**Hand-over after customer visit: foldable mini camera quadcopter**

The customer is a consumer brand that sells flying toys under its own name and has them made under contract. They want a small folding quadcopter for beginners, flown indoors and in gardens. It sends a live picture to a phone and goes into a bag afterwards. Volume is 200,000 a year.

What they need:

- Open, no wider than 320 mm over the turning rotors. Folded, it must go into their carry case, which leaves 165 × 95 × 60 mm.
- No more than 130 g ready to fly, with 10 minutes in the air per charge.
- It holds its height when the sticks are released.
- Two cameras, 640 × 480. The user sets the front one by hand anywhere from level to straight down, and it stays there in flight. The other looks at the ground.
- Two white lights at the front, so the pilot can see which way it faces.
- Control and picture on 2.4 GHz, with 80 m of control range in the open.
- It takes off from and lands on a flat floor.
- Users carry spare batteries and change them by hand, without tools. Batteries are charged outside the aircraft with the brand's existing USB lead. That lead ends in a two-pole JST RCY plug, 2.5 mm pitch, with a shroud of 7.2 × 4.2 mm.
- Grass, hair and fingers will stop a rotor. That must not burn out a motor.
- Falls from 1 m onto a wooden floor are everyday use.
- Their service desk posts out rotor blades, which the owner fits with a small screwdriver.
- Dry weather only, 0 to 40 °C.

The transmitter, carry case and charging lead are already theirs and are not part of this job. Processes and suppliers are open.

## Design

**What ten minutes of hovering asks for**

Flight time sizes nearly everything, so I start there. I budget 101 g, or 0.25 N of lift per rotor. A 111 mm rotor sweeps 0.0097 m², so the ideal power is 0.25^1.5 / √(2 × 1.2 × 0.0097) ≈ 0.8 W. Small moulded blades waste more than half of what they get, so I allow 2 W at each shaft. At 6,300 rpm that is 3.0 mN m.

An 8 × 16 mm coreless motor gives 0.82 mN m at 1.3 A. Driving this rotor directly would take 3.7 times that torque, over 4 A from a motor that stalls at 7 A. A half-size rotor on the bare motor shaft doubles the ideal power and halves the flight. So I gear down: 9 teeth into 40 is 4.44 to 1, and at 85 % efficiency the shaft gets 0.82 × 4.44 × 0.85 = 3.1 mN m. At 2 A it gets 5.0 mN m.

Four motors at 1.3 A draw 5.2 A, or 19 W. A 1,000 mAh lithium polymer cell lasts 1.0 / 5.2 h = 11.5 minutes, before the video takes its share.

**Folding four arms into 165 mm**

The front arms are 70 mm from hinge to rotor and the rear ones 67 mm. The rotor axes stand 170 mm apart in front, 174 mm behind and 115 mm fore and aft, which leaves under 4 mm between front and rear tips. If all arms folded at one level, end to end, pods and hinge roots would use 78.5 + 75.5 + 11 = 165 mm with no clearance at all. So they fold at two levels. The front hinges lie 21.2 mm above the rear ones; the rear arms fold forward first and the front arms fold back over them.

This decides how the motor lies. A rear arm with its rotor reaches 19.2 mm above its underside and passes the front arm's cover with 1.8 mm to spare. An upright motor needs a pod at least 18 mm deep instead of 12. That adds 6 mm to the spacing of the levels and 6 mm to the front pod, and the aircraft grows from 49 to 61 mm tall. So the motor lies along the arm, and its pinion drives a crown gear under the rotor.

**Drive and rotor**

The crown gear is acetal, quiet against a brass pinion; peak tooth load is 5.0 / 6.3 = 0.8 N. It is pressed on a knurled 1.5 mm stainless shaft in two sintered bronze bushes. Thrust pulls the gear's hub up against the upper bush, and that sets the mesh; the teeth push it down almost as hard, 3.0 / 6.3 × tan 26° = 0.23 N against 0.25 N less the rotor's weight. So the gear may float, which is to be tested; if it does, the end play must shrink. A blow from above sinks it 0.2 mm onto the lower bush and opens the mesh, so the teeth never take the knock.

Each blade is polypropylene and swings on a 3 mm post between a PA6 hub and an ABS cap. Spinning throws it straight, and it gives way when it hits something. Two screws free both blades, which suits the service desk.

**Hinges that don't wobble**

Each arm's root turns on a post of the lower shell, between a 10.8 mm ring of each shell. The rings carry the bending: at full throttle 0.4 N × 70 mm = 28 N mm, or 2.6 N across the ring. With 0.1 mm of play the arm rocks about 0.5° each way, or 0.65 mm at the rotor.

The pocket's walls are the stops. I choose the rotors' directions so that each one's reaction torque presses its arm against the open stop. The detent then only resists handling. It is an acetal disc with two sprung fingers that click into notches in the root; I estimate 50 mN m, still to be tested. The fingers bend 0.4 mm over about 4 mm, roughly 3 % strain, which acetal takes and ABS would not for long.

The motor leads lie in an open groove under the root, so they go in with their plugs already on.

**Body, battery and cameras**

The lower shell carries everything. The battery cartridge, 70 × 28 × 14 mm, slides in from the tail on two rails and latches by a sprung tongue. It meets two gold-plated phosphor bronze springs at the front. A glass-filled nylon block backs these springs, so the solder carries no spring force. The charging socket sits in the cartridge's side.

The flight board lies above the battery, with the barometer under open-cell foam to keep rotor wash off it. Each motor has a shunt and a current amplifier. A blocked winding would draw 7 A; the controller holds it to 2 A and cuts all four motors after 0.3 s. The video board lies in the belly, and its aerial runs across the chin, about 40 mm from the cell.

The front camera turns on two trunnions, each with a squeezed O-ring for friction, and a lug on each cheek of its yoke ends the travel at 0 and 90°. A click wheel would give only fixed angles.

**Making 200,000 a year**

Every plastic piece is injection moulded. Shells, arms, covers, camera housing and cartridge are ABS with walls of mostly 1.0 to 1.2 mm and 1° of draft; window edges where steel shuts on steel lean 3°. Arm pockets and tail opening face the shells' parting line, so the lower shell needs no slides. Shafts are headed from 304 wire, contacts stamped, foam die cut. Motors with pinion and plug, bushes, O-rings, cell, camera modules, connectors and screws are bought.

**Assembly and service**

Each arm is built and closed first: upper bush, motor, gear on its shaft, hub pressed on, then the cover with three screws. The camera goes under the nose, then the belly camera and video board go in. Arms drop on their posts, discs on top, then the flight board, lamps and plugs. The upper shell closes with three screws and four long ones through the hinge posts, all from below. Blades and battery come last. Changing a motor is a workshop job: its lead unplugs from the flight board, but the shells and the arm's cover must be opened and the pressed hub pulled off, because the gear lies under the pinion.

**Check against the brief**

- Open width: 174 + 111 = 285 mm, of 320. Met.
- Folded: about 149 × 82 × 50 mm, in 165 × 95 × 60. Met, but one blade of each rear rotor points forward and stands about 21 mm ahead of the nose. Blades must be swung aside and the rear arms folded first.
- Mass: budget 101 g; the pieces add up to nearer 116 g, of 130. Met either way.
- Ten minutes: missed at 116 g. Hover power rises with mass to the power 1.5, to about 23.6 W, and 3.7 Wh lasts about 9.4 minutes, less the video's share. Each motor must also give about 0.9 mN m, more than at its rated 1.3 A. So some 15 g has to come out of the plastic. Even then the video, at up to 0.7 A, leaves 1.0 / 5.9 h = 10.2 minutes to an empty cell, so the cell must grow too, within the 101 g.
- Control and picture on 2.4 GHz: met, each with a 31 mm quarter-wave aerial. Holding height, 80 m range: to be tested.
- Cameras: both 640 × 480; tilt 0 to 90° with friction. Met; holding in flight to be tested.
- Lights: two 3 mm white LEDs at the nose's corners. Met.
- Flat floor: it stands on two front legs and two pads under the tail, under 2° nose down. Met, but the belly clears by only 0.8 mm, and about 0.45 mm once the hinge play is taken up. On grass the belly touches.
- Battery change and charging lead: met. A thumb frees the tongue, and the lead's 7.2 × 4.2 mm shroud has at least 0.2 mm all round.
- Stopped rotor: limited to 2 A and cut after 0.3 s; to be tested with a hot motor.
- 1 m falls: to be tested.
- Blade change: two screws per rotor. Met.
- Dry use, 0 to 40 °C: met by the materials except the blades. Plain polypropylene turns brittle near 0 °C, so they need an impact-modified grade; the cell gives less when cold, so flight at 0 °C is to be tested. Nothing is sealed; motors and belly are open to dust.

design.py (build123d, millimetres) builds the pieces and their assembly, and ends with product, the parts list, where each made piece names the folder of its shop programs. Its other words: bodies: what moves as one, the first standing still; joins: how the copies of a body hold; joints: a tree, each at 0 in the pose drawn; after: joints that move first; holds_by: the pair that keeps a setting, or hand, or load; stops: copies that meet at the end of a range; couples: gears, screws, belts and cables; followers: pushed along until they touch; cables: drawn only; order: each copy with the way it comes from, and how far; show: about six seconds of the product at work; comes_out: pulls right out; bends: pressed aside as the other moves; limbs: a latch, tab or flap that bends as part of its piece; yearly: how many are made in a year; spec: the ratings, loads, sizes and flows of such a product; drives: what moves each axis; tools: tool points with their payload; balances: it walks, flies, swims or balances. Part 1 of 3:

FILE: design.py
"""E99 Pro2 folding camera quadcopter. The nose points to -y, the left side is +x."""
import functools
import math
from collections import namedtuple

from build123d import *


WALL = 1.2  # shells
THIN = 1.0  # arms, covers, ribs, cartridge
RIB = 0.95  # long ribs behind faces that show
CORNER_R, ROOT_R = WALL / 2, WALL / 4  # inside corners between walls, and at the roots of ribs and bosses
DRAFT = 1.0
SHUT_DRAFT = 3.0  # edges of open windows, beside which the mould's halves shut on each other
LEAN, SHUT_LEAN = (math.tan(math.radians(angle)) for angle in (DRAFT, SHUT_DRAFT))

# Screws: 1.4 mm thread-forming, for plastics; pilots are 0.8 d
SCREW_D, PILOT_D, CLEAR_D, WELL_D, BOSS_D, CUP_D = 1.4, 1.1, 1.6, 3.1, 3.2, 5.2
PAN_D, PAN_H, SUNK_D, SUNK_H = 2.7, 1.16, 2.4, 0.5
SCREW_L, BOARD_SCREW_L, PIVOT_SCREW_L = 5, 7, 10

# Body. A plan is a half outline (x, y) from the nose to the tail.
BELLY_Z, HIP_SEAM_Z, WAIST_SEAM_Z, NOSE_SEAM_Z, HEAD_SEAM_Z = 2, 17.3, 24, 36, 38.5
SEAM = [(-90, NOSE_SEAM_Z), (-67.5, NOSE_SEAM_Z), (-64, HEAD_SEAM_Z), (-7, HEAD_SEAM_Z), (-2, WAIST_SEAM_Z), (9, WAIST_SEAM_Z), (12, HIP_SEAM_Z), (70, HIP_SEAM_Z)]  # (y, z)
TUB = [  # (z, plan)
    (BELLY_Z, [(0, -26), (13.7, -25.5), (14, -6), (14.2, 4), (14.2, 34), (13, 43), (0, 43.5)]),
    (8, [(0, -30), (18.3, -28.5), (18.6, -7), (19.2, 4), (18.8, 38), (15.5, 49.5), (0, 50.3)]),
    (34, [(0, -43), (22.6, -41.5), (22.2, -16), (20.4, 0), (20, 38), (16.3, 50.3), (0, 51.1)])]
TUB_BLENDS, BELLY_EASE, KNEE_EASE = [6, 2.5, 1, 3, 3, 2, 5], 0.8, 1.8
HEAD_PLAN = [(0, -71.8), (13, -70.4), (28.9, -63.5), (30.5, -38), (31.2, -24), (30.4, -14), (17, 1.5)]
BROW_PLAN = [(0, -71), (13, -69.8), (28.7, -68.5)]  # the upper shell's front, before the lamps are cut out
HEAD_BLENDS = [6, 2, 1.5, 5, 3, 1.5, 0]
NOSE_RAKE, NOSE_Y = 12, -70.7  # the nose and the lamp faces look down by this angle; its tip is a small flat
CHIN = [  # y, height of the middle, ridge x and z, flank x and z
    (-76, 36, 22.6, 29.6, 29, 34), (-66, 32.7, 22.6, 28.2, 29.2, 34), (-56, 30.6, 22.2, 27.2, 29.5, 34.6), (-46, 29.8, 21.2, 26.2, 29.5, 35.2),
    (-36, 26.6, 20.5, 25, 30, 35), (-26, 24.8, 20.5, 24.6, 31, 30.6), (-14, 24.2, 20.5, 24, 30.5, 29.6), (4, 23.6, 19.5, 23.4, 30, 29.4)]
HIP_PLAN = [(15, 8.5), (32.6, 26.5), (32.6, 35), (29.3, 42.3), (23, 48), (14, 52.6), (0, 53)]
HIP_BLENDS = [0, 2.5, 3.5, 3.5, 4, 4, 6]
HIP = [(6.5, 2.6), (9, 0.3)]  # (z, how far inside the plan)
HIP_CAP = [(20.8, 0.4), (22.3, 2.2)]
HULL = [  # y, half width at the waist seam, shoulder x and z, spine edge z, crown z
    (-76, 20, 17.6, 33.6, 36.8, 37), (-66, 20, 17.7, 38, 41.4, 42), (-54, 20, 17.9, 41, 44.6, 45.7), (-38, 20, 18, 42.8, 46.6, 48), (-15, 20, 18, 43.4, 47.4, 49.2),
    (2, 20, 17.8, 43, 47, 48.7), (20, 19.8, 17.3, 40.8, 44.6, 46.2), (37, 19.2, 16.4, 38, 41.2, 42.6), (56, 17.5, 15, 33, 35.6, 36.7)]
SPINE_X = 13
WING = [(-76, 37.8, 38.8), (-64, 40.9, 39.8), (-40, 44, 40.4), (-20, 44.8, 40.8), (2, 44.6, 40.6)]  # y, z under the spine, z at x = WING_X
WING_X = 34
WING_PLAN = [(40, -85), (40, -28.5), (14, -1.5)]
TAIL_PLAN = [(23, 0), (23, 38), (18.3, 48.5), (13, 52), (0, 52.2)]
TAIL_BLENDS = [0, 0, 2.5, 2.5, 6]
TAIL_RAKE, CAP_RAKE = 0.66, 0.1  # inward for each mm up
FOOT_ROOT, FOOT_TIP, FOOT_Z = (7.6, 18, 16, 43), (11.3, 14, 25, 35), 5.5  # x0, x1, y0, y1
VENT_W, VENT_PITCH, VENT_START, VENT_ENDS = 1.4, 2.85, -19, (33, 33, 33, 27, 15)  # from the middle outward
PANEL_SEAM_W, PANEL_SEAM = 0.8, 0.3  # the grooves across both ends of the slotted panel: width and depth
BELLY_LENS_Y, BELLY_BOSS_Y, BELLY_PORT_Y = -12.3, 6.5, 23
BELLY_RING_D, BELLY_DISH_D, BELLY_DISH, PORT_D, PORT_RING_D = 9.8, 7.8, 0.5, 5, 8
HEAD_SCREWS = [(0, -65.8), (25.3, -37.8), (-25.3, -37.8)]
HEAD_WELL_Z, HEAD_JOINT_Z, SPIGOT = 34.4, 35.7, 0.7
BUTTON_Y, BUTTON_D, BUTTON_STOP_Z, BUTTON_TOP_Z, BUTTON_TRAVEL, BUTTON_PLAY = 28, 5, 42.2, 44.9, 0.25, 0.4
UPPER_CORNERS = [(28, -50, 40), (21, -11, 42), (19, 30, 22)]  # rounded: under the shoulder's outer and rear edges, and where the hip's cap meets the hull
LOWER_CORNER = (28, -50, 35)  # rounded: where the chin meets the flank
BUTTON_GRIP = 3  # on the switch's plunger

# Headlights
LAMP_FACE, LAMP_YAW, LAMP_RIM, LAMP_INNER_X, LAMP_OUTER_X = (22, -66, 36), 24, 1.5, 13, 29
LAMP_MOUTH = [(-7.4, -1.8), (2, -5.4), (5.9, -2.6), (5.8, 2.9), (-4, 2.9), (-7.4, 1.7)]  # across and up the lamp's face
LAMP_FRONT = [(-9.3, -3), (1.6, -7.7), (7.7, -3), (7.4, 4.4), (-4.6, 4.4), (-9.3, 2.9)]
LAMP_BACK = [(-9.1, -3.8), (1.4, -8.6), (8.6, -2.9), (8.3, 4.6), (-4.4, 4.6), (-9.1, 3.7)]
LED_AT, LED_D, LED_FLANGE_D, LED_L, LED_TUBE_L = (23.4, -61.6, 35.4), 3, 3.8, 5.2, 1.8

# Arms. x runs along an arm from its pivot, z up from its underside. A front arm opens ahead of square, a rear one behind.
FRONT_PIVOT, FRONT_L, FRONT_OPEN, FRONT_FOLD = (25, -21.5, 30.2), 70, -30.8, 117
REAR_PIVOT, REAR_L, REAR_OPEN, REAR_FOLD = (25.7, 30.4, 9), 67, 23.7, -110
ARM_W, ARM_H, NECK_H, NECK_WALL, STEP = 10.5, 10.2, 8, 2, (10.9, 19)  # the step to the neck runs aslant between these
ROOT_D, ROOT_BORE, WEB_Z, POST_D, POST_PLAY, POCKET_PLAY = 11, 8, 4, 5.2, 0.2, 0.3
RACE_D, RACE_TIE, LOWER_RACE_BORE, UPPER_RACE_BORE, ROOT_PLAY = 10.8, (-4.4, 3.7), 7.8, 8.8, 0.1  # a root turns between two rings of the shells, with this play in all
WAY_R, WAY_W, WAY_TOP, WAY_IN, WAY_OUT, WAY_NIBS, NIB_H = 3.6, 0.95, 3, -45, -115, (-60, -100), 0.37  # the leads' groove under the root
DISC_Z, DISC_T, DISC_HUB_D, FINGER_R, FINGER_T, FINGER_H, BUMP_R, BUMP_AT = WEB_Z + 0.2, 1.5, 4, 3.8, 0.9, 3.7, 0.8, 3.6
BUMP_ANGLE, FINGER_ROOT, FINGER_SWING = 110, (2.65, 2.05), 10
NOTCH_FLOOR, NOTCH_HALF, NOTCH_FLANKS, NOTCH_LEADS = 4.42, 4, (26, 15), (3.5, 2.5)  # radius, then degrees; a notch lies past the arm's stop by its lead
KEY_L, KEY_WIDE, KEY_NARROW, KEY_H, KEY_PLAY = 3.8, 1.8, 1, 1, 0.02  # a wedge, which fits one way round only
POD_D, POD_H, POD_R, LUG_AT, LUG_D, LUG_H, STEP_RAMP = 17, 12, 1.6, 9.3, 3.3, 9.6, 1.2
ARM_SCREW_R, COVER_Z, ARM_WELL_Z, ARM_JOINT_Z = 37.5, THIN - WALL, 1.4, 2.6  # R: measured back from the rotor's axis
WINDOWS_R, WINDOW_L, WINDOW_W = (13.3, 24.2), 5.2, 7.6
COOLING_R, COOLING_PITCH, COOLING_N, COOLING_Y, COOLING_D = 12.5, 3.3, 6, 1.8, 1.3
LEG_AT, LEG_TURN, LEG_L, LEG_BLEND = (1.8, -2), 43, 28.2, 0.6  # from the rotor's axis
LEG_TOP, LEG_TIP = (-4, 4.2, -1.8, 3.3), (-2.8, 3.6, -1, 1.4)
PANEL_TOP, PANEL_TIP, PANEL_SHORT = [(-3.8, -1.6), (-3.4, -3.3), (3.6, -3.3), (4, -1.6)], [(-2.4, -0.8), (-1.7, -2.5), (2.7, -2.5), (3.2, -0.8)], 1.2  # raised on the leg's front
LEG_GROOVE, LEG_FLOOR = [(-2.4, 0.6), (2.4, 0.6), (1.9, LEG_L - 2.6), (-1, LEG_L - 2.6)], -1.2  # cores the leg from behind

# Drive: the motor lies in the arm under the cooling holes, and its pinion turns a crown gear in the pod.
MOTOR_D, MOTOR_L, MOTOR_SHAFT_D, MOTOR_SHAFT_L, MOTOR_R, MOTOR_Z = 8, 16, 1, 5, 8.6, 5.1
COVER_SADDLES_R, CRUSH = (9.7, sum(WINDOWS_R) / 2), 0.08  # ribs and flats that give way to a motor, a bush or a plunger stand in by CRUSH, across
MODULE, PINION_TEETH, CROWN_TEETH, SHIFT, PRESSURE, BACKLASH = 0.3, 9, 40, 0.3, 20, 0.1
RATIO = CROWN_TEETH / PINION_TEETH
PINION_R, PINION_L, PINION_BORE = 7.7, 2.6, 0.99
CROWN_IN, CROWN_OUT, CROWN_TIP, CROWN_ROOT = 5.85, 6.7, 1.2, 1.85  # tip and root: below the motor's axis
CROWN_T, CROWN_HUB_D, DISH_D, DISH_T = 1, 3.6, 7, 0.9  # the gear is dished over the lower bush
SHAFT_D, SHAFT_TIP_D, SHAFT_Z, PRESS, HUB_PRESS = 1.5, 1.3, 1.4, 0.04, 0.07
BUSH_D, BUSH_L, BUSH_Z, END_PLAY, OIL_FILM = 4, 2, (1.2, 9.1), 0.2, 0.02

# Rotors; heights above the arm's underside
HUB_Z, HUB_T, HUB_W, HUB_BOSS_D, PIN_AT, PIN_D, EYE_D, EYE_H, EYE_PLAY = 12.5, 1.5, 7, 3.8, 6, 3, 6.8, 3.4, 0.15
CAP_Z = HUB_Z + HUB_T + EYE_H + 2 * EYE_PLAY
BLADE = [  # from the pin: radius, leading edge, trailing edge, pitch, thickness, droop
    (2.2, 2.3, -2.3, 4, 2.2, 0), (4.5, 3.4, -3.6, 13, 1.9, 0), (7.5, 5.2, -5.7, 18, 1.4, 0), (10.5, 6.5, -7.4, 19, 1.2, -0.1),
    (13, 6.4, -7.8, 18.5, 1.1, -0.2), (30, 5, -6.1, 15.5, 1, -0.6), (49.5, 3.3, -4, 12, 0.9, -1.2)]
BLADE_EDGE, BLADE_CAMBER, BLADE_TIP_R = 0.6, 0.06, 1.2
BLADE_FOLD = (-115, 119)
FRONT_ROTOR, REAR_ROTOR = 240, 310

# Nose camera; y and z from its tilt axis
TILT_AT, TILT = (0, -50.3, 18.8), 90
CAMERA_W, CAMERA_R, CAMERA_FACE, CAMERA_FACE_W, CAMERA_FACE_H = 20, 7.8, 9.4, 15.6, 12
CHEEK_IN, CHEEK_OUT, CHEEK_BEVEL, DOME_D, DOME_H, YOKE_TOP, YOKE_ROOF = 10.2, 14, 1.3, 10.6, 1.3, 11.8, 1.4
TRUNNION_D, TRUNNION_L, STOP_T, STOP_R, YOKE_BOSS_X, YOKE_BOSS_TOP, CAMERA_SCREW = 3.7, 2.4, 1.2, 5.4, 8, 16.2, (5.9, -3.4)
RING_BORE, RING_CORD, RING_SQUEEZE, RING_SEAT_X, EYE_X = 3.5, 1, 0.2, 8.8, 7.2  # O-ring 3.5 x 1 on each trunnion
SENSOR_W, SENSOR_T, BARREL_D, BARREL_L, GLASS_D, GLASS_SUNK = 8, 4, 6, 1.1, 4, 0.3
FLEX_W, FLEX_Y, FLEX_MOUTH = 7, 5.2, 4.3

# Battery cartridge and boards
PACK_AT, PACK_L, PACK_W, PACK_H, PACK_PLAY, PACK_NOSE = (0, -17.5, 7.8), 70, 28, 14, 0.25, 0.6
TRAY_CORNER_R, TRAY_EDGE_R = 1.2, 0.6  # the room's upright corners; the bottom edge, which leaves the rails their whole width
CELL_L, CELL_W, CELL_T, CELL_Y, GUARD_Y, GUARD_Z, GUARD_T, GUARD_H = 47, 24, 10, 4, 1.45, 1.2, 1.6, 11.7
CHARGE_Y, CHARGE_SUNK, CHARGE_DROP, CHARGE_PITCH = 58, 0.3, 2.6, 2.5  # the charging socket, JST RCY, in the left side; its axis lies so far under the lid
CHARGE_NOSE, CHARGE_BODY, CHARGE_SHROUD = (7.4, 5.2, 2.6), (6, 6.2, 3.2), (7.2, 4.2)  # length, width and height; the shroud is that of the charging lead's plug
TONGUE_Y, TONGUE_END, TONGUE_W, BARB_Y, BARB_H, BARB_L, THUMB_W, LATCH_SWING = 51.5, 66.5, 19, 62.4, 1.2, 3.4, 13, 8
LATCH_NOTCH_Y, LATCH_STOP, BOARD_REST_Y = 44, 1.8, 29
HOLD_X, HOLD_Y = 8, (35, 39)  # two ribs of the upper shell hold the cartridge down
RAIL_X, KERB_X, KERB_Z, RAILS_Y = 12.2, 14.1, 9.6, (-16.5, 46)  # the cartridge slides on two rails between two kerbs
TUNNEL_END, TUNNEL_Z, TUNNEL_T, TUNNEL_LEAN = 43, 22.3, 1.1, 0.6 * LEAN  # beside the rear hinges the kerbs rise to walls, which keep the motors' slack leads out of the cartridge's way
CONTACT_X, CONTACT_Y, CONTACT_T, CONTACT_W, CONTACT_TAIL_W, CONTACT_TAIL_L = 5, -19.8, 0.3, 6, 4.4, 2
CONTACT_LEG, CONTACT_BEND, CONTACT_NOSE, CONTACT_R, CONTACT_TOE = 3.2, 17, 45, 0.8, 1.4
BLOCK_X, BLOCK_Y, BLOCK_BACK, SKID_L, SKID_RAMP = 13.6, (-3.4, 2), 2.1, 11, 4.5  # the contact block; y from the contacts' backs
BOARD_Z, BOARD_T, BOARD_HOLE_D, CONTACT_SLOT = 26.5, 0.8, 1.7, (5, 0.7)
BOARD_PLAN = [(15, -33), (15, -2), (18.2, 0), (18.2, 7), (15, 9), (15, 26.5), (17, 28.5), (17, 33)]
BOARD_SCREWS = [(11.5, -21), (-11.5, -21), (16.1, 3.5), (-16.1, 3.5)]
SOCKETS = [(10.5, -15.5), (-10.5, -15.5), (10.5, 20), (-10.5, 20)]  # the four motors; every socket has pin 1, its supply, toward -x
VIDEO_SOCKET, LAMP_SOCKETS = (0, -29), [(10, -29), (-10, -29)]
Series = namedtuple("Series", "name pitch end width height plug_top")  # end: from the last pin to the socket's end
PH = Series("JST PH", 2, 1.95, 4.5, 6, 8)  # motors and video board
ZH = Series("JST ZH", 1.5, 1.5, 3.5, 4.5, 5.6)  # lamps: their plugs don't mate with a motor's socket, which has no series resistor
SWITCH_W, SWITCH_H, PLUNGER_D, PLUNGER_TOP, PLUNGER_COLLAR = 6, 3.4, 3.5, 13, (4.4, 2, 2.8)  # collar: diameter, from, to
FOAM_AT, FOAM_W, FOAM_T, FOAM_R, FOAM_RING_T, FOAM_WINDOW = (0, -11.2), 10, 3, 1, 1.5, 4
VIDEO_Z, VIDEO_W, VIDEO_Y, VIDEO_PEGS, VIDEO_HOLE_D = 3.8, 23, (-7, 37), [(9.3, 35), (-9.3, 35)], 1.5
VIDEO_PADS, FLEX_SOCKETS, AERIAL_AT = [(-9.2, -4.2), (-7, -4.2), (-4.8, -4.2)], [(6, -1.4), (0, 7.2)], (-8.8, 13)
WIFI_AT, WIFI_JACK, WIFI_AERIAL = (0, 21.35), (5.2, 26.6), (31, -56.6, 32.6)  # the aerial: length, y and z


# ---------------------------------------------------------------- outlines and plain features

def both(half):
    """A half outline and its mirror image."""
    return [*half, *((-x, y) for x, y in half[::-1] if x)]


def both_blends(half, blends):
    return [*blends, *(size for (x, _), size in zip(half[::-1], blends[::-1]) if x)]


def box(x0, x1, y0, y1):
    (x0, x1), (y0, y1) = sorted((x0, x1)), sorted((y0, y1))
    return [(x0, y0), (x1, y0), (x1, y1), (x0, y1)]


def polar(radius, angle):
    return radius * math.cos(math.radians(angle)), radius * math.sin(math.radians(angle))


def turned(points, angle, to=(0, 0)):
    c, s = polar(1, angle)
    return [(to[0] + x * c - y * s, to[1] + x * s + y * c) for x, y in points]


def inset(points, by):
    """An outline with its sides moved inward."""
    corners = [Vector(*p) for p in points]
    hand = math.copysign(1, sum(a.cross(b).Z for a, b in zip(corners, corners[1:] + corners[:1])))
    moved = []
    for before, here, after in zip(corners[-1:] + corners[:-1], corners, corners[1:] + corners[:1]):
        a, b = (Vector(-way.Y, way.X).normalized() for way in (here - before, after - here))
        moved.append(tuple(here + (a + b) * (hand * by / (1 + a.dot(b))))[:2])
    return moved


def outline(points, blend=0, plane=Plane.XY):
    """A face through points on plane; each corner is blended over that length (one for all, or a list)."""
    corners = [plane.from_local_coords(p) for p in points]
    blends = blend if isinstance(blend, list) else [blend] * len(points)
    ends = []
    for before, here, after, size in zip(corners[-1:] + corners[:-1], corners, corners[1:] + corners[:1], blends):
        start, end = (here + (p - here) * min(size / (p - here).length, 0.46) for p in (before, after))
        ends.append((start, here, end, size))
    edges = []
    for (start, here, end, size), following in zip(ends, ends[1:] + ends[:1]):
        if size:
            edges.append(Edge.make_bezier(start, here, end))
        edges.append(Edge.make_line(end, following[0]))
    return Face(Wire(edges))


def level(z):
    return Plane.XY.offset(z)


def station(y):
    """The plane across the body at y, with x and z as its axes."""
    return Plane.XZ.offset(-y)


def faired(rows, count):
    """Rows at even steps, on curves that pass through the given rows and never overshoot them."""
    rates = [[(v - u) / (b[0] - a[0]) for u, v in zip(a, b)] for a, b in zip(rows, rows[1:])]
    slopes = [rates[0], *([2 * p * q / (p + q) if p * q > 0 else 0 for p, q in zip(a, b)] for a, b in zip(rates, rates[1:])), rates[-1]]
    even = []
    for i in range(count):
        at = rows[0][0] + (rows[-1][0] - rows[0][0]) * i / (count - 1)
        k = max(j for j in range(len(rows) - 1) if rows[j][0] <= at)
        step = rows[k + 1][0] - rows[k][0]
        t = (at - rows[k][0]) / step
        even.append([(1 + 2 * t) * (1 - t) ** 2 * a + t * (1 - t) ** 2 * step * p + t * t * (3 - 2 * t) * b + t * t * (t - 1) * step * q
                     for a, b, p, q in zip(rows[k], rows[k + 1], slopes[k], slopes[k + 1])])
    return even


def skinned(faces, ruled=True):
    return Solid.make_loft([face.outer_wire() for face in faces], ruled)


def slab(points, z0, z1, blend=0, plane=Plane.XY):
    """A straight prism from z0 to z1."""
    return Solid.extrude(outline(points, blend, plane.offset(z0)), plane.z_dir * (z1 - z0))


def block(points, z0, z1, blend=0, tip=False, plane=Plane.XY, lean=LEAN):
    """A drafted prism that narrows from z0 to z1. points: its outline at z0, or with tip at z1."""
    taper = abs(z1 - z0) * lean
    return skinned([outline(inset(points, by - taper * tip), blend, plane.offset(z)) for z, by in ((z0, 0), (z1, taper))])


def rod(x, y, z0, z1, d, d1=None, plane=Plane.XY):
    """A cylinder from z0 to z1, or a cone that ends at diameter d1."""
    place = Plane(plane.from_local_coords((x, y, z0)), z_dir=plane.z_dir * (z1 - z0))
    return Solid.make_cone(d / 2, d1 / 2, abs(z1 - z0), place) if d1 else Solid.make_cylinder(d / 2, abs(z1 - z0), place)


def peg(x, y, z0, z1, d, tip=False, plane=Plane.XY):
    """A drafted round post or core pin that narrows from z0 to z1. d: at z0, or with tip at z1."""
    taper = 2 * abs(z1 - z0) * LEAN
    return rod(x, y, z0, z1, d + taper * tip, d + taper * (tip - 1), plane)


def pilot(x, y, z0, z1, plane=Plane.XY):
    """The hole for a thread-forming screw that enters at z0, with its lead-in."""
    return [rod(x, y, z0, z1, PILOT_D, plane=plane), rod(x, y, z0, z0 + math.copysign(0.3, z1 - z0), PILOT_D + 0.4, PILOT_D, plane)]


def press_seat(x, mouth, floor, d):
    """Eight flats grip a round part of that diameter, and what they give goes into the corners."""
    corner, lead = (d - CRUSH) / 2 / math.cos(math.pi / 8), math.copysign(0.2, floor - mouth)
    return [slab(turned([polar(corner, 45 * k) for k in range(8)], 22.5, (x, 0)), mouth, floor), rod(x, 0, mouth, mouth + lead, d + 0.4, d - 0.2)]


def pair(*shapes, about=Plane.YZ):
    """Features of one side, with those of the other."""
    return [*shapes, *(shape.mirror(about) for shape in shapes)]


def cut(*shapes):
    add(list(shapes), mode=Mode.SUBTRACT)


def inside_corners(part, *points):
    """The sharp inside corner nearest to each point, and to its mirror image. A fillet follows each for as long as it runs on smoothly."""
    sides = {}
    for face in part.faces():
        for edge in face.edges():
            sides.setdefault(edge, []).append(face)

    def sharp(edge):
        normals = [face.normal_at(edge @ 0.5) for face in sides[edge]]
        return len(normals) == 2 and normals[0].cross(normals[1]).dot(edge % 0.5) < -0.5

    long = [edge for edge in sides if edge.length > 1]
    spots = dict.fromkeys((side * x, y, z) for x, y, z in points for side in (1, -1))
    return [next(filter(sharp, sorted(long, key=lambda edge: edge.distance_to(spot)))) for spot in spots]


# ---------------------------------------------------------------- shells

HINGES = [(FRONT_PIVOT, FRONT_OPEN, FRONT_FOLD), (REAR_PIVOT, REAR_OPEN, REAR_FOLD)]  # the left side
LAMP_PLANE = Plane(LAMP_FACE, x_dir=(*polar(1, LAMP_YAW), 0), z_dir=(*polar(math.cos(math.radians(NOSE_RAKE)), LAMP_YAW - 90), -math.sin(math.radians(NOSE_RAKE))))
PACK_X = PACK_W / 2 + PACK_PLAY
SEAT_Z = TILT_AT[2] + YOKE_TOP


def past_seam(side):
    """All that lies above (1) or below (-1) the seam of the shells."""
    return slab([*SEAM, (SEAM[-1][0], 30 + 50 * side), (SEAM[0][0], 30 + 50 * side)], -60, 60, plane=Plane.YZ)


def hip_sections(rings):
    return [outline(inset(both(HIP_PLAN), by), both_blends(HIP_PLAN, HIP_BLENDS), level(z)) for z, by in rings]


def tub_rings():
    """The tub's plans from the belly up, eased at the belly's edge and at the knee: z, plan, the wall's slope from upright."""
    (z0, belly), (z1, knee), (z2, top) = TUB

    def ring(z):
        bend = max(z - z1, 0) if abs(z - z1) >= KNEE_EASE else (z - z1 + KNEE_EASE) ** 2 / (4 * KNEE_EASE)
        low = (z - z0 - bend - BELLY_EASE * math.exp((z0 - z) / BELLY_EASE)) / (z1 - z0)
        return [tuple(a + (b - a) * low + (c - b) * bend / (z2 - z1) for a, b, c in zip(*corner)) for corner in zip(belly, knee, top)]

    heights = [z0 + up for up in (0, 0.6, 1.5, 2.7, 4, 5.5, 7, 9, 12, 16, 21, 26, z2 - z0)]
    return [(z, ring(z), math.pi / 2.3 if z == z0 else math.atan((ring(z + 0.1)[1][0] - ring(z)[1][0]) / 0.1)) for z in heights]


@functools.cache
def lower_body(wall=0.0):
    """The lower shell's outer body, or what lies that far inside it."""
    with BuildPart() as head:  # nose and shoulders: the chin's surface inside the plan
        sections = []
        for y, middle, ridge_x, ridge_z, flank_x, flank_z in faired(CHIN, 17):
            beyond = flank_z + (WING_X - flank_x) * (flank_z - ridge_z) / (flank_x - ridge_x)
            half = [(12.5, middle + 1.15 * wall), (ridge_x - 0.2 * wall, ridge_z + 1.15 * wall), (WING_X, beyond + 1.45 * wall), (WING_X, 50)]
            sections.append(outline(both(half), both_blends(half, [4, 3.5, 0, 0]), station(y)))
        loft(sections)
        plans = []
        for z in (20, HEAD_SEAM_Z + 1 + wall):
            under = HEAD_SEAM_Z - z
            raked = [(x - under * 2 * LEAN * bool(x), y + under * (math.tan(math.radians(NOSE_RAKE)) if y < -60 else -2 * LEAN)) for x, y in HEAD_PLAN]
            plans.append(outline(inset(both(raked), wall), both_blends(HEAD_PLAN, HEAD_BLENDS), level(z)))
        add(skinned(plans), mode=Mode.INTERSECT)
    with BuildPart() as body:  # chest, belly and waist
        loft([outline(inset(both(plan), wall * math.cos(slope)), both_blends(plan, TUB_BLENDS), level(z + wall * math.sin(slope))) for z, plan, slope in tub_rings()])
        add(head.part)
        (z0, by0), (z1, by1) = HIP
        loft(hip_sections([(z0 + wall, by0 + 0.45 * wall), (z1 + 0.4 * wall, by1 + wall), (HIP_SEAM_Z + 2 + wall, wall - 0.07)]), ruled=True)
    return body.part


@functools.cache
def upper_body(wall=0.0):
    """The upper shell's outer body, or what lies that far inside it."""
    with BuildPart() as wings:  # the roofs of the shoulders
        sections = []
        for y, root, edge in faired(WING, 9):
            half = [(WING_X, 30 - wall), (WING_X, edge - 1.2 * wall), (23, (root + edge) / 2 + 1 - 1.2 * wall), (10, root - 1.2 * wall)]
            sections.append(outline(both(half), both_blends(half, [0, 0, 5, 0]), station(y)))
        loft(sections)
        plans = [outline(inset(both(WING_PLAN), wall + CAP_RAKE * (z - HEAD_SEAM_Z)), 0, level(z)) for z in (31 - wall / 2, 50)]
        add(skinned(plans), mode=Mode.INTERSECT)
        cut(slab(box(-50, 50, -50, 10), 20, HEAD_SEAM_Z - 3 * wall))
    with BuildPart() as body:  # the hull with its raised spine
        sections = []
        for y, waist, shoulder_x, shoulder_z, edge_z, crown_z in faired(HULL, 14):
            half = [(waist + 0.3, 12 - 2 * wall), (waist, WAIST_SEAM_Z), (shoulder_x, shoulder_z), (SPINE_X, edge_z), (0, crown_z)]
            sections.append(outline(inset(both(half), wall), both_blends(half, [0, 0, 1.8, 0.8, 6]), station(y)))
        loft(sections)
        add(wings.part)
        plans = []
        for z in (9, WAIST_SEAM_Z, 52):
            under = HEAD_SEAM_Z - z
            head = [(x + under * CAP_RAKE * bool(x), y - under * CAP_RAKE * (y < -60)) for x, y in BROW_PLAN + HEAD_PLAN[3:-1]]
            rake = (z - WAIST_SEAM_Z) * (TAIL_RAKE + 0.012 * wall if z > WAIST_SEAM_Z else 2 * LEAN)
            half = head + [(x, y - rake * (y > 0)) for x, y in TAIL_PLAN]
            plans.append(outline(inset(both(half), wall), both_blends(half, HEAD_BLENDS[:-1] + TAIL_BLENDS), level(z)))
        add(skinned(plans), mode=Mode.INTERSECT)
        (z0, by0), (z1, by1) = HIP_CAP
        loft(hip_sections([(HIP_SEAM_Z - 2 - wall, wall - 0.23), (z0 - 0.4 * wall, by0 + wall), (z1 - wall, by1 + 0.45 * wall)]), ruled=True)
    return body.part


def nose_flat():
    return slab(box(-12, 12, NOSE_Y - 5, NOSE_Y), 30, 45)


def lamp_side():
    """All that lies outboard of a headlight's inner edge, which leans as the bezel's does."""
    return slab([(LAMP_INNER_X + (z - NOSE_SEAM_Z) * SHUT_LEAN, z) for z in (50, 20)] + [(60, 20), (60, 50)], 55, 95, plane=Plane.XZ)


def lamp_corner():
    """The corner of the nose that a headlight takes up."""
    return slab(box(-20, 20, -12, 12), -LAMP_RIM, 6, plane=LAMP_PLANE) & lamp_side()


def pocket(pivot, opened, fold):
    """What an arm's neck sweeps; its two flanks are the stops."""
    side, reach = math.copysign(ARM_W / 2, fold), 32
    fan = [(0, -side), (reach, -side), polar(1.4 * reach, fold / 2), *turned([(reach, side), (0, side)], fold)]
    floor = pivot[2] + THIN - POCKET_PLAY
    return [block(turned(fan, opened, pivot), 45, floor, tip=True, lean=SHUT_LEAN), peg(*pivot[:2], floor + NECK_H, floor, ROOT_D + 2 * POCKET_PLAY, tip=True)]


def tail_opening():
    return block(box(-PACK_X, PACK_X, 46.5, 60), 30, PACK_AT[2] - 0.1, tip=True, lean=SHUT_LEAN)


def lower_wells():
    """Screw wells and seats that open downward: x, y, top, diameter."""
    pivots = [(side * x, y, z + THIN, WELL_D) for (x, y, z), _, _ in HINGES for side in (1, -1)]
    sockets = [(side * YOKE_BOSS_X, TILT_AT[1], TILT_AT[2] + YOKE_BOSS_TOP, BOSS_D + 0.4) for side in (1, -1)]
    return [(x, y, HEAD_WELL_Z, WELL_D) for x, y in HEAD_SCREWS] + pivots + sockets


def yoke_seat(margin=0.15):
    return box(-CHEEK_OUT - margin, CHEEK_OUT + margin, TILT_AT[1] - CAMERA_R - margin, TILT_AT[1] + CAMERA_R + margin)


def belly_vents():
    with BuildSketch(level(BELLY_Z - 1)) as vents:
        for k in range(1 - len(VENT_ENDS), len(VENT_ENDS)):
            end = VENT_ENDS[abs(k)]
            with Locations((k * VENT_PITCH, (VENT_START + end) / 2)):
                RectangleRounded(VENT_W, end - VENT_START, 0.4)
        with Locations((0, BELLY_LENS_Y), (0, BELLY_BOSS_Y)):
            Circle(BELLY_RING_D / 2, mode=Mode.SUBTRACT)
        with Locations((0, BELLY_PORT_Y)):
            Circle(PORT_RING_D / 2, mode=Mode.SUBTRACT)
            Circle(PORT_D / 2)
        with Locations((0, BELLY_LENS_Y)):
            Circle(BARREL_D / 2 + 0.1)
    return vents.sketch


def panel_seams():
    """Across the front ends of all slots, and across the rear ends of the longest."""
    last = VENT_ENDS.count(VENT_ENDS[0]) - 1
    ends = ((VENT_START - 0.1, VENT_START - 0.1 + PANEL_SEAM_W, len(VENT_ENDS) - 1), (VENT_ENDS[0] + 0.1, VENT_ENDS[0] + 0.1 - PANEL_SEAM_W, last))
    return [slab(box(-k * VENT_PITCH, k * VENT_PITCH, y0, y1), BELLY_Z - 1, BELLY_Z + PANEL_SEAM) for y0, y1, k in ends]


def lower_ribs():
    """What stands on the floor of the lower shell."""
    rail_z, catch_y = PACK_AT[2] - 0.1, PACK_AT[1] + BARB_Y + 0.1
    (front_x, front_y), _, (waist_x, waist_y), _ = BOARD_SCREWS
    tunnel_x = KERB_X + (TUNNEL_Z - KERB_Z) * TUNNEL_LEAN
    with BuildPart() as ribs:
        add([peg(x, y, top - 14, top + WALL + (SPIGOT + 0.1) * (top == HEAD_WELL_Z), d + 2.5, tip=True) for x, y, top, d in lower_wells()])
        add(block(yoke_seat(WALL), SEAT_Z - 4, SEAT_Z + WALL, 1.5, tip=True))
        for (x, y, z), opened, fold in HINGES:  # the pockets' back walls
            side = math.copysign(1, fold)
            wall = turned(box(3.5, 19, side * (ARM_W / 2 - 0.2), side * (ARM_W / 2 + WALL + 0.2)), opened + fold, (x, y))
            add(pair(block(wall, 0, z + NECK_H + POCKET_PLAY, tip=True) - past_seam(1)))
        add(pair(peg(front_x, front_y, 0, BOARD_Z - WALL, BOSS_D, tip=True), peg(waist_x, waist_y, 0, BOARD_Z, BOSS_D, tip=True),
                 block(box(front_x - WALL / 2, front_x + WALL / 2, front_y, PACK_AT[1] - 0.2), 0, PACK_AT[2] + 6, tip=True),  # the battery's stop
                 block(box(waist_x, 22, waist_y - 0.6, waist_y + 0.6), 0, WAIST_SEAM_Z - 1, tip=True),
                 block(box(PACK_X + 0.25, 17, BOARD_REST_Y, BOARD_REST_Y + WALL), 0, BOARD_Z, tip=True)))  # backs the board at the button
        add(pair(block(box(RAIL_X, RAIL_X + RIB, *RAILS_Y), 0, rail_z, tip=True), block(box(KERB_X, KERB_X + RIB, *RAILS_Y), 0, KERB_Z, tip=True)))
        add(pair(block(box(tunnel_x, tunnel_x + TUNNEL_T, BOARD_REST_Y + WALL / 2, TUNNEL_END), 0, TUNNEL_Z, tip=True, lean=TUNNEL_LEAN)))  # the tunnel's walls
        add(pair(block(box(THUMB_W / 2 + 0.2, 18, catch_y, catch_y + 2), 0, rail_z, tip=True)))  # the latch's catch
        add(peg(0, BELLY_BOSS_Y, BELLY_Z, VIDEO_Z, BELLY_RING_D - 0.4))  # the video board's pads and pegs
        for x, y in VIDEO_PEGS:
            add([peg(x, y, BELLY_Z, VIDEO_Z, BOSS_D), rod(x, y, VIDEO_Z, VIDEO_Z + BOARD_T + 0.6, VIDEO_HOLE_D - 0.2)])
        add(pair(slab(box(SENSOR_W / 2 + 0.1, SENSOR_W / 2 + 0.1 + WALL, BELLY_LENS_Y - 2, BELLY_LENS_Y + 2), BELLY_Z, BELLY_Z + WALL + 2)))  # key the belly camera
        add(lower_body(WALL / 2), mode=Mode.INTERSECT)
    return ribs.part


def race(x, y, root, face, bore):
    """A ring round a pivot, from inside a shell's wall to the face that an arm's root bears on."""
    return peg(x, y, root, face, RACE_D, tip=True) - peg(x, y, face, root, bore)


def race_tie(x, y, root, face, bore):
    """Fills the wedge between a ring and the outboard wall."""
    return block(turned(box(0, RACE_D, *RACE_TIE), 0, (x, y)), root, face, tip=True) - peg(x, y, face, root, bore + 0.6)


def key_plan(reach, play=0.0):
    """The hinge disc's key, that far from the axis each way; it widens toward +x."""
    middle, flare = (KEY_WIDE + KEY_NARROW) / 4 + play, (KEY_WIDE - KEY_NARROW) / 2 * reach / KEY_L
    return [(-reach, flare - middle), (reach, -middle - flare), (reach, middle + flare), (-reach, middle - flare)]


def arm_posts():
    """The rings that the arms lie on and the posts that they turn on."""
    face = THIN - ROOT_PLAY / 2
    with BuildPart() as posts:
        add(pair(*(race(x, y, z - 12, z + face, LOWER_RACE_BORE) for (x, y, z), _, _ in HINGES)))
        add(pair(race_tie(*REAR_PIVOT[:2], 0, REAR_PIVOT[2] + THIN - POCKET_PLAY, LOWER_RACE_BORE)))
        add(lower_body(WALL / 2), mode=Mode.INTERSECT)
        for (x, y, z), opened, fold in HINGES:
            add(pair(race(x, y, z + face - 0.5, z + face, LOWER_RACE_BORE), peg(x, y, z, z + DISC_Z, POST_D, tip=True)))
            keyway = turned(key_plan(POST_D / 2 + 0.5, KEY_PLAY), opened + fold / 2, (x, y))
            cut(*pair(slab(keyway, z + DISC_Z - KEY_H - 0.2, z + DISC_Z)))
    return posts.part


def latch_notch():
    return block(box(-THUMB_W / 2 - 0.5, THUMB_W / 2 + 0.5, LATCH_NOTCH_Y, 60), 10, 0, tip=True)


def make_lower_shell():
    flex_y = TILT_AT[1] + FLEX_Y
    with BuildPart() as shell:
        add(lower_body())
        add(pair(skinned([outline(box(*FOOT_TIP), 1.2, level(0)), outline(box(*FOOT_ROOT), 3, level(FOOT_Z)), outline(inset(box(*FOOT_ROOT), -0.2), 3, level(FOOT_Z + 2))])))
        cut(past_seam(1), lower_body(WALL), nose_flat())
        add(lower_ribs())
        cut(*pair(*pocket(*HINGES[0]), *pocket(*HINGES[1]), lamp_corner()), tail_opening(), latch_notch(), block(yoke_seat(), 22, SEAT_Z, 1, tip=True))
        add(arm_posts())
        cut(*(hole for x, y, top, d in lower_wells() for hole in (peg(x, y, top - 14, top, d, tip=True), rod(x, y, top, top + 4, CLEAR_D))),
            *(rod(x, y, HEAD_JOINT_Z, HEAD_JOINT_Z + SPIGOT + 0.1, BOSS_D + 0.1, BOSS_D + 0.25) for x, y in HEAD_SCREWS),
            *(hole for (x, y), under in zip(BOARD_SCREWS, (WALL, WALL, 0, 0)) for hole in pilot(x, y, BOARD_Z - under, BOARD_Z - BOARD_SCREW_L)),
            rod(0, BELLY_BOSS_Y, BELLY_Z, BELLY_Z + BELLY_DISH, BELLY_DISH_D, BELLY_DISH_D - 1),
            slab(box(-FLEX_W / 2, FLEX_W / 2, flex_y - 1, flex_y + 1), SEAT_Z - 1, SEAT_Z + 3))  # the camera's flex
        fillet(inside_corners(shell.part, (0, TILT_AT[1] + CAMERA_R + WALL, SEAT_Z - 1), LOWER_CORNER), CORNER_R)  # round the yoke's seat and along the flanks
        posts = [(x - POST_D / 2, y, z - 3) for (x, y, z), _, _ in HINGES] + [(x - BOSS_D / 2, y, BELLY_Z + WALL) for x, y in BOARD_SCREWS[:1]]
        cups = [(x - CUP_D / 2, y, top - 3) for x, y, top, _ in lower_wells() if x >= 0 and top >= HEAD_WELL_Z]
        fillet(inside_corners(shell.part, (RAIL_X, 0, BELLY_Z + WALL), *posts, *cups), ROOT_R)
        extrude(belly_vents(), WALL + 1.2, mode=Mode.SUBTRACT)
        cut(*panel_seams())
    return shell.part


def upper_bosses():
    """x, y, the face that bears, and how deep the screw goes in."""
    pivots = [(side * x, y, z + DISC_Z + DISC_T, THIN + PIVOT_SCREW_L + 0.5 - DISC_Z - DISC_T) for (x, y, z), _, _ in HINGES for side in (1, -1)]
    return [(x, y, HEAD_JOINT_Z, 4.4) for x, y in HEAD_SCREWS] + pivots


def tail_lintel():
    return block(box(-PACK_X - 0.2, PACK_X + 0.2, 46.5, 60), 10, PACK_AT[2] + PACK_H + PACK_PLAY, 0.8, tip=True, lean=SHUT_LEAN)


def make_upper_shell():
    races = [(x, y, z + NECK_H + ROOT_PLAY / 2) for (x, y, z), _, _ in HINGES]  # hold the arms' roots down
    with BuildPart() as inside:  # bosses and ribs
        add([peg(x, y, z + 12, z, BOSS_D, tip=True) for x, y, z, _ in upper_bosses()])
        add(peg(0, BUTTON_Y, 50, BUTTON_STOP_Z, BUTTON_D + 2.6, tip=True))
        add(pair(block(box(HOLD_X, HOLD_X + WALL, *HOLD_Y), 46, PACK_AT[2] + PACK_H + PACK_PLAY, tip=True)))  # hold the battery down
        add(pair(*(race(x, y, z + 8, z, UPPER_RACE_BORE) for x, y, z in races)))
        add(pair(*(race_tie(x, y, z + 8, seam, UPPER_RACE_BORE) for (x, y, z), seam in zip(races, (HEAD_SEAM_Z, HIP_SEAM_Z)))))
        add(pair(rod(*REAR_PIVOT[:2], HIP_CAP[1][0] - WALL - 0.2, HIP_CAP[1][0], UPPER_RACE_BORE + 1)))  # a level floor in the rear ring
        add(upper_body(WALL / 2), mode=Mode.INTERSECT)
        add([*(peg(x, y, z + 3.5, z, BOSS_D, tip=True) for x, y, z, _ in upper_bosses()), *pair(*(race(x, y, z + 1.5, z, UPPER_RACE_BORE) for x, y, z in races))])
    with BuildPart() as shell:
        add(upper_body())
        cut(past_seam(-1), upper_body(WALL), nose_flat())
        add(inside.part)
        cut(*pair(lamp_corner()), tail_lintel(), peg(0, BUTTON_Y, 40, 50, BUTTON_D + 0.45), rod(0, BUTTON_Y, BUTTON_STOP_Z, BUTTON_STOP_Z + 0.5, BUTTON_D + 1, BUTTON_D + 0.3),
            *(hole for x, y, z, depth in upper_bosses() for hole in pilot(x, y, z, z + depth)))
        rings = [(x - size / 2, y, z + 4) for x, y, z in races for size in (RACE_D, UPPER_RACE_BORE)]  # the front ring's outside runs into the shoulder's corners
        fillet(inside_corners(shell.part, *UPPER_CORNERS, rings[0]), CORNER_R)
        bosses = [(x, y - BOSS_D / 2, z + 5.5) for x, y, z, _ in upper_bosses()]
        ribs = [(x, sum(HOLD_Y) / 2, 41) for x in (HOLD_X, HOLD_X + WALL)]
        fillet(inside_corners(shell.part, *rings[1:], *bosses, *ribs, (0, BUTTON_Y - BUTTON_D, BUTTON_TOP_Z)), ROOT_R)
    return shell.part


def lamp_funnel(wall, mouth_at, throat_y):
    """The reflector's hollow, or with wall its outside."""
    x, _, z = LED_AT
    throat = turned([polar(LED_D / 2 + 0.7 + 1.15 * wall, a) for a in (215, 275, 335, 35, 95, 155)], 0, (x, z))
    return skinned([outline(inset(LAMP_MOUTH, -wall + 0.45 * max(-mouth_at, 0)), 1.6, LAMP_PLANE.offset(mouth_at)), outline(throat, 1.6, station(throat_y))])


def lamp_rim():
    """The rim continues the nose: its sections run from the shells' cut to the lamp's face."""
    return skinned([outline(LAMP_BACK, 2, LAMP_PLANE.offset(-LAMP_RIM)), outline(LAMP_FRONT, 2, LAMP_PLANE)])


def make_left_bezel():
    x, y, z = LED_AT
    with BuildPart() as bezel:
        add(lamp_rim())
        split(bisect_by=Plane.YZ.offset(LAMP_OUTER_X), keep=Keep.BOTTOM)
        add(lamp_funnel(THIN, -LAMP_RIM, y + 0.4))
        add(peg(x, z, -y, -y - LED_TUBE_L, LED_D + 2, plane=Plane.XZ))
        cut(lamp_funnel(0, 0.2, y - 0.5), rod(x, z, -y + 1, -y - LED_TUBE_L, LED_D + 0.1, plane=Plane.XZ))
    return bezel.part


def make_right_bezel():
    with BuildPart() as bezel:
        add(make_left_bezel())
        mirror(about=Plane.YZ, mode=Mode.REPLACE)
    return bezel.part


def make_power_button():
    """A cap that is pressed on the switch's tall plunger before the shells close; z from the plunger's top. Its flange has play under the shell."""
    stop, top = (z - BOARD_Z - BOARD_T - PLUNGER_TOP for z in (BUTTON_STOP_Z - BUTTON_PLAY, BUTTON_TOP_Z))
    with BuildPart() as button:
        add([peg(0, 0, stop - THIN, -BUTTON_GRIP, PLUNGER_D + 2 * WALL, tip=True), rod(0, 0, stop - THIN, stop, BUTTON_D + 2), peg(0, 0, stop, top, BUTTON_D)])
        fillet(button.edges().group_by(Axis.Z)[-1], 0.6)
        cut(*press_seat(0, -BUTTON_GRIP, 0, PLUNGER_D), peg(0, 0, 0, top - WALL, PLUNGER_D - 0.8))
    return button.part


# ---------------------------------------------------------------- arms

def step_at(y):
    """Where the step to the neck crosses an arm that folds toward +y."""
    return STEP[0] + (STEP[1] - STEP[0]) * (y / ARM_W + 0.5)


def beyond_step(length, half=12):
    """The cover's share of the arm; the step's sharp corner is blunted."""
    blunt = 1.3 - ARM_W / 2
    return [(step_at(blunt), blunt), (step_at(blunt), -half), (length + 15, -half), (length + 15, half), (step_at(half), half)]


def arm_plan(length, by, z, start=0.0):
    """The beam and the round pod, drawn in by so much, at height z."""
    with BuildSketch(level(z)) as plan:
        with Locations(((start + length) / 2, 0)):
            Rectangle(length - start, ARM_W - 2 * by)
        with Locations((length, 0)):
            Circle(POD_D / 2 - by)
        fillet(plan.vertices().filter_by_position(Axis.X, length - POD_D / 2, length - 1), 3 + by)
    return plan.sketch


def arm_channel(length, wall=THIN):
    """The room in an arm, open below: the neck, the beam and the pod."""
    half, neck = ARM_W / 2 - wall, ARM_W / 2 - NECK_WALL + THIN - wall
    end = length - MOTOR_R + 0.15 + THIN - wall
    beam = [(step_at(-half) + 1.4 * wall, -half), (end, -half), (end, half), (step_at(half) + 1.4 * wall, half)]
    return [block(box(ROOT_D / 2 + wall - THIN, STEP[1] + 3, -neck, neck), THIN, NECK_H - wall), block(beam, THIN, ARM_H - wall), peg(length, 0, THIN, POD_H - wall, POD_D - 2 * wall)]


def root_cup(fold):
    """The hollow for the hinge disc, with a notch for each finger at each end of the fold. At a stop the fingers still ride their flanks and press the arm against it.
    The notch that a finger leaves tip first has the gentler flank, so that it can't lock.."""
    rim, notches = ROOT_BORE / 2 - 0.15, []
    for end, flank, lead in zip((-1, 1), NOTCH_FLANKS, NOTCH_LEADS):
        notch = [polar(rim, -NOTCH_HALF - flank), polar(NOTCH_FLOOR, -NOTCH_HALF), polar(NOTCH_FLOOR, NOTCH_HALF), polar(rim, NOTCH_HALF + flank)]
        notches += pair(block(turned(notch, BUMP_ANGLE + end * (abs(fold) / 2 + lead)), NECK_H + 1, WEB_Z, tip=True), about=Plane.XZ)
    return [peg(0, 0, NECK_H + 1, WEB_Z, ROOT_BORE, tip=True), *notches]

def lead_way():
    """The leads' groove: from the neck's channel round the post to the root's heel, inside the body. It is open to the parting face, so the leads are laid in
    with their plug on, and two nibs keep them there.."""
    outer, far = WAY_R + WAY_W, ROOT_D / 2 + 0.5
    inlet = turned([(WAY_R, 0), (outer, 0), (outer, 2), (outer + 1.2, 3.2), (WAY_R, 5)], WAY_IN)
    outlet = turned([(WAY_R, 0), (outer, 0), (outer, -1.3), (far, -2.8), (WAY_R, -5)], WAY_OUT)
    with BuildPart() as way:
        with BuildSketch():
            Circle(outer)
            Circle(WAY_R, mode=Mode.SUBTRACT)
            Polygon((0, 0), polar(2 * far, WAY_OUT), polar(2 * far, WAY_IN), align=None, mode=Mode.INTERSECT)
            for mouth in (inlet, outlet[::-1]):
                Polygon(*mouth, align=None)
            with Locations(*(polar(outer + 0.6 - NIB_H, angle) for angle in WAY_NIBS)):
                Circle(0.6, mode=Mode.SUBTRACT)
        extrude(amount=WAY_TOP)
    return way.part


def arm(length, fold, hand):
    """An arm of that length whose detent clicks at both ends of fold; hand 1 folds toward +y."""
    motor_front = length - MOTOR_R
    with BuildPart() as part:
        with BuildSketch(level(THIN)):
            Rectangle(length, ARM_W, align=(Align.MIN, Align.CENTER))
        extrude(amount=ARM_H - THIN, taper=DRAFT)
        with BuildSketch(level(NECK_H)):
            Polygon((-5, -12), (step_at(-12), -12), (step_at(12), 12), (-5, 12), align=None)
        extrude(amount=ARM_H, mode=Mode.SUBTRACT)
        fillet(part.edges().filter_by(Axis.X).filter_by_position(Axis.Z, ARM_H - 0.1, ARM_H + 0.1), 0.5)
        with BuildPart() as pod:
            add(peg(length, 0, THIN, POD_H, POD_D))
            fillet(pod.edges().group_by(Axis.Z)[-1], POD_R)
        extrude(arm_plan(length, 0.02, THIN, length - 14), ARM_H - THIN - 0.7, taper=DRAFT)
        add([peg(0, 0, THIN, NECK_H, ROOT_D), *pair(peg(length, LUG_AT, THIN, LUG_H, LUG_D), about=Plane.XZ)])
        cut(*arm_channel(length))
        # inside: the motor's saddles and end stop, the bush's boss, the cover's boss
        for r in (COOLING_R - COOLING_PITCH / 2, COOLING_R + 2.5 * COOLING_PITCH):
            add(block(box(length - r - THIN / 2, length - r + THIN / 2, -4.5, 4.5), ARM_H - 0.5, MOTOR_Z - 1.5, tip=True))
        cut(rod(0, MOTOR_Z, motor_front - MOTOR_L, motor_front - 1, MOTOR_D - CRUSH, plane=Plane.YZ),
            block(box(motor_front - MOTOR_L, motor_front - 1, (CRUSH - MOTOR_D) / 2, (MOTOR_D - CRUSH) / 2), THIN, MOTOR_Z, tip=True))
        add([block(box(motor_front - MOTOR_L - 2.6, motor_front - MOTOR_L - 0.15, -THIN / 2, THIN / 2), ARM_H - 0.5, MOTOR_Z + 1.8, tip=True),
             peg(length, 0, POD_H - 0.5, BUSH_Z[1], BUSH_D + 2.2, tip=True), peg(length - ARM_SCREW_R, 0, ARM_H - 0.5, ARM_JOINT_Z, BOSS_D, tip=True)])
        cut(block(box(motor_front - 0.5, motor_front + 3.5, -2.3, 2.3), 0, MOTOR_Z + 2.1),  # the pinion's gate
            *press_seat(length, BUSH_Z[1], BUSH_Z[1] + BUSH_L, BUSH_D), rod(length, 0, BUSH_Z[1], POD_H, SHAFT_D + 0.6),
            *pilot(length - ARM_SCREW_R, 0, ARM_JOINT_Z, ARM_WELL_Z + SCREW_L + 1), *pilot(length, LUG_AT, THIN, SCREW_L + 1), *pilot(length, -LUG_AT, THIN, SCREW_L + 1))
        cut(*root_cup(fold), lead_way(), rod(0, 0, 0, WEB_Z, POST_D + POST_PLAY), rod(0, 0, THIN, THIN + 0.3, POST_D + POST_PLAY + 0.5, POST_D + POST_PLAY))
        with Locations((length - COOLING_R - COOLING_PITCH * (COOLING_N - 1) / 2, 0, ARM_H)):
            with GridLocations(COOLING_PITCH, 2 * COOLING_Y, COOLING_N, 2):
                Hole(COOLING_D / 2, THIN + 0.05)
        if hand < 0:
            mirror(about=Plane.XZ, mode=Mode.REPLACE)
    return part.part


def make_front_left_arm():
    return arm(FRONT_L, FRONT_FOLD, 1)


def make_front_right_arm():
    return arm(FRONT_L, FRONT_FOLD, -1)


def make_rear_left_arm():
    return arm(REAR_L, REAR_FOLD, -1)


def make_rear_right_arm():
    return arm(REAR_L, REAR_FOLD, 1)


def leg_groove(length, reach=6):
    behind = Plane((length + LEG_AT[0], LEG_AT[1], 0), x_dir=(*polar(1, LEG_TURN), 0), z_dir=(*polar(1, LEG_TURN + 90), 0))
    return block(LEG_GROOVE, reach, LEG_FLOOR, 0.6, tip=True, plane=behind)


def cover(length, leg, hand):
    """Closes an arm from below, clamps its motor and carries the lower bush."""
    inner, tongue = ARM_W / 2 - NECK_WALL - 0.1, ROOT_D / 2 + 1.2
    with BuildPart() as part:
        extrude(arm_plan(length, 0, COVER_Z), WALL)
        add(skinned([outline(turned(beyond_step(length), 0, (shift, 0)), 0, level(z)) for shift, z in ((STEP_RAMP, COVER_Z), (0, THIN))]), mode=Mode.INTERSECT)
        add(pair(rod(length, LUG_AT, COVER_Z, THIN, LUG_D + 0.1), about=Plane.XZ))
        add(slab([(tongue, -inner), (step_at(-inner) + 3, -inner), (step_at(inner) + 3, inner), (tongue, inner)], THIN, THIN + WALL))  # closes the neck
        with BuildSketch(level(THIN)):  # centres the cover in the pod; left full, it backs the leg
            with Locations((length, 0)):
                Circle(POD_D / 2 - THIN - 0.08)
                if not leg:
                    Circle(POD_D / 2 - THIN - WALL - 0.08, mode=Mode.SUBTRACT)
        extrude(amount=0.7)
        add([peg(length, 0, THIN, BUSH_Z[0] + BUSH_L - 0.1, BUSH_D + 2.2, tip=True), peg(length - ARM_SCREW_R, 0, THIN, ARM_JOINT_Z, CUP_D, tip=True),
             *(slab(box(length - r - 0.6, length - r + 0.6, -3, 3), THIN, 2.2) for r in COVER_SADDLES_R)])
        cut(rod(0, MOTOR_Z, length - MOTOR_R - MOTOR_L, length - MOTOR_R, MOTOR_D - CRUSH, plane=Plane.YZ))
        if leg:
            for top, tip, depth, blend in ((box(*LEG_TOP), box(*LEG_TIP), LEG_L, 0.7), (PANEL_TOP, PANEL_TIP, LEG_L - PANEL_SHORT, 0.5)):
                rows = ((inset(top, -LEG_BLEND), 0), (inset(top, -LEG_BLEND / 4), -LEG_BLEND), (top, -3 * LEG_BLEND), (tip, -depth))
                add(skinned([outline(turned(plan, LEG_TURN, (length + LEG_AT[0], LEG_AT[1])), blend, level(z)) for plan, z in rows]))
            cut(leg_groove(length))
        else:
            cut(rod(length, 0, COVER_Z, COVER_Z + 0.25, 6, 5))
        cut(*press_seat(length, BUSH_Z[0] + BUSH_L - 0.1, BUSH_Z[0], BUSH_D), rod(length - ARM_SCREW_R, 0, COVER_Z, ARM_WELL_Z, WELL_D), rod(length - ARM_SCREW_R, 0, 0, ARM_JOINT_Z, CLEAR_D),
            *pair(rod(length, LUG_AT, COVER_Z, COVER_Z + SUNK_H, SUNK_D, SCREW_D), rod(length, LUG_AT, 0, THIN, CLEAR_D), about=Plane.XZ))
        with BuildSketch(level(COVER_Z)):
            with Locations(*((length - r, 0) for r in WINDOWS_R)):
                RectangleRounded(WINDOW_L, WINDOW_W, 0.3)
        extrude(amount=WALL, mode=Mode.SUBTRACT)
        if hand < 0:
            mirror(about=Plane.XZ, mode=Mode.REPLACE)
    return part.part


def make_front_left_cover():
    return cover(FRONT_L, True, 1)


def make_front_right_cover():
    return cover(FRONT_L, True, -1)


def make_rear_left_cover():
    return cover(REAR_L, False, -1)


def make_rear_right_cover():
    return cover(REAR_L, False, 1)


def make_hinge_disc():
    """Keyed to the post."""
    with BuildPart() as disc:
        with BuildSketch():
            Circle(FINGER_R)
            with Locations(polar(BUMP_AT, BUMP_ANGLE), polar(BUMP_AT, -BUMP_ANGLE)):
                Circle(BUMP_R)
            Circle(FINGER_R - FINGER_T, mode=Mode.SUBTRACT)
            Polygon((0, 0), polar(9, BUMP_ANGLE + 15), (-9, 0), polar(9, -BUMP_ANGLE - 15), align=None, mode=Mode.SUBTRACT)
        extrude(amount=FINGER_H)
        with BuildSketch():
            Circle(DISC_HUB_D / 2)
            with Locations((2.5, 0)):
                Rectangle(1.8, 2)
        extrude(amount=DISC_T)
        add(slab(key_plan(KEY_L / 2), -KEY_H, 0))
        cut(rod(0, 0, -KEY_H, DISC_T, CLEAR_D))
    return disc.part


# ---------------------------------------------------------------- drive

BASE_R = MODULE * PINION_TEETH / 2 * math.cos(math.radians(PRESSURE))


def half_tooth(radius):
    """Half the angle, in radians, that a pinion's tooth takes up at that radius."""
    involute = lambda a: math.tan(a) - a
    pressure = math.radians(PRESSURE)
    return (math.pi / 2 + 2 * SHIFT * math.tan(pressure)) / PINION_TEETH + involute(pressure) - involute(math.acos(min(BASE_R / radius, 1)))


def make_pinion():
    """A stock part for 1 mm motor shafts. The motor's maker presses it on while he can still back the shaft."""
    root, tip = (MODULE * (PINION_TEETH / 2 + SHIFT + k) for k in (-1.25, 1))
    radii = [BASE_R + (tip - BASE_R) * k for k in (0, 0.15, 0.4, 0.7, 1)]
    with BuildPart() as pinion:
        with BuildSketch():
            Circle(root)
            with BuildSketch(mode=Mode.PRIVATE) as tooth:
                with BuildLine():
                    flanks = [Spline(*(polar(r, side * math.degrees(half_tooth(r))) for r in radii)) for side in (1, -1)]
                    Line(flanks[0] @ 1, flanks[1] @ 1)
                    Polyline(flanks[0] @ 0, (0, 0), flanks[1] @ 0)
                make_face()
            with PolarLocations(0, PINION_TEETH):
                add(tooth.sketch)
            Circle(PINION_BORE / 2, mode=Mode.SUBTRACT)
        extrude(amount=PINION_L)
    return pinion.part


def crown_tooth():
    """A face-gear tooth along +x: at each radius it is the rack that rolls with the pinion there."""
    sections = []
    for r in (CROWN_IN, (CROWN_IN + CROWN_OUT) / 2, CROWN_OUT):
        rolling = r / RATIO
        slope = math.tan(math.acos(BASE_R / rolling))
        half = rolling * (math.pi / PINION_TEETH - half_tooth(rolling)) - BACKLASH / 2
        tip, root = (half + (z - rolling) * slope for z in (CROWN_TIP, CROWN_ROOT))
        sections.append(outline([(tip, -CROWN_TIP), (-tip, -CROWN_TIP), (-root, -CROWN_ROOT), (root, -CROWN_ROOT)], 0, Plane.YZ.offset(r)))
    return skinned(sections, ruled=False)


def make_crown_gear():
    """z from the motor's axis; the teeth stand up under the pinion. Drawn as it runs: thrust holds the hub's top against the upper bush, which sets the mesh.
    At rest, or pushed down, it sinks by the end play onto the lower bush, and the mesh opens."""
    low, high, back = BUSH_Z[0] + BUSH_L + END_PLAY - MOTOR_Z, BUSH_Z[1] - OIL_FILM - MOTOR_Z, -CROWN_ROOT - CROWN_T
    with BuildPart() as gear:
        add([rod(0, 0, back, -CROWN_ROOT, 2 * CROWN_OUT + 0.2), peg(0, 0, -CROWN_ROOT, low + DISH_T, DISH_D + 2 * CROWN_T), peg(0, 0, low, high, CROWN_HUB_D)])
        with PolarLocations(0, CROWN_TEETH, 180 / CROWN_TEETH):
            add(crown_tooth())
        cut(peg(0, 0, back, low, DISH_D), rod(0, 0, low, high, SHAFT_D - PRESS), rod(0, 0, low, low + 0.2, SHAFT_D + 0.3, SHAFT_D - PRESS))
    return gear.part
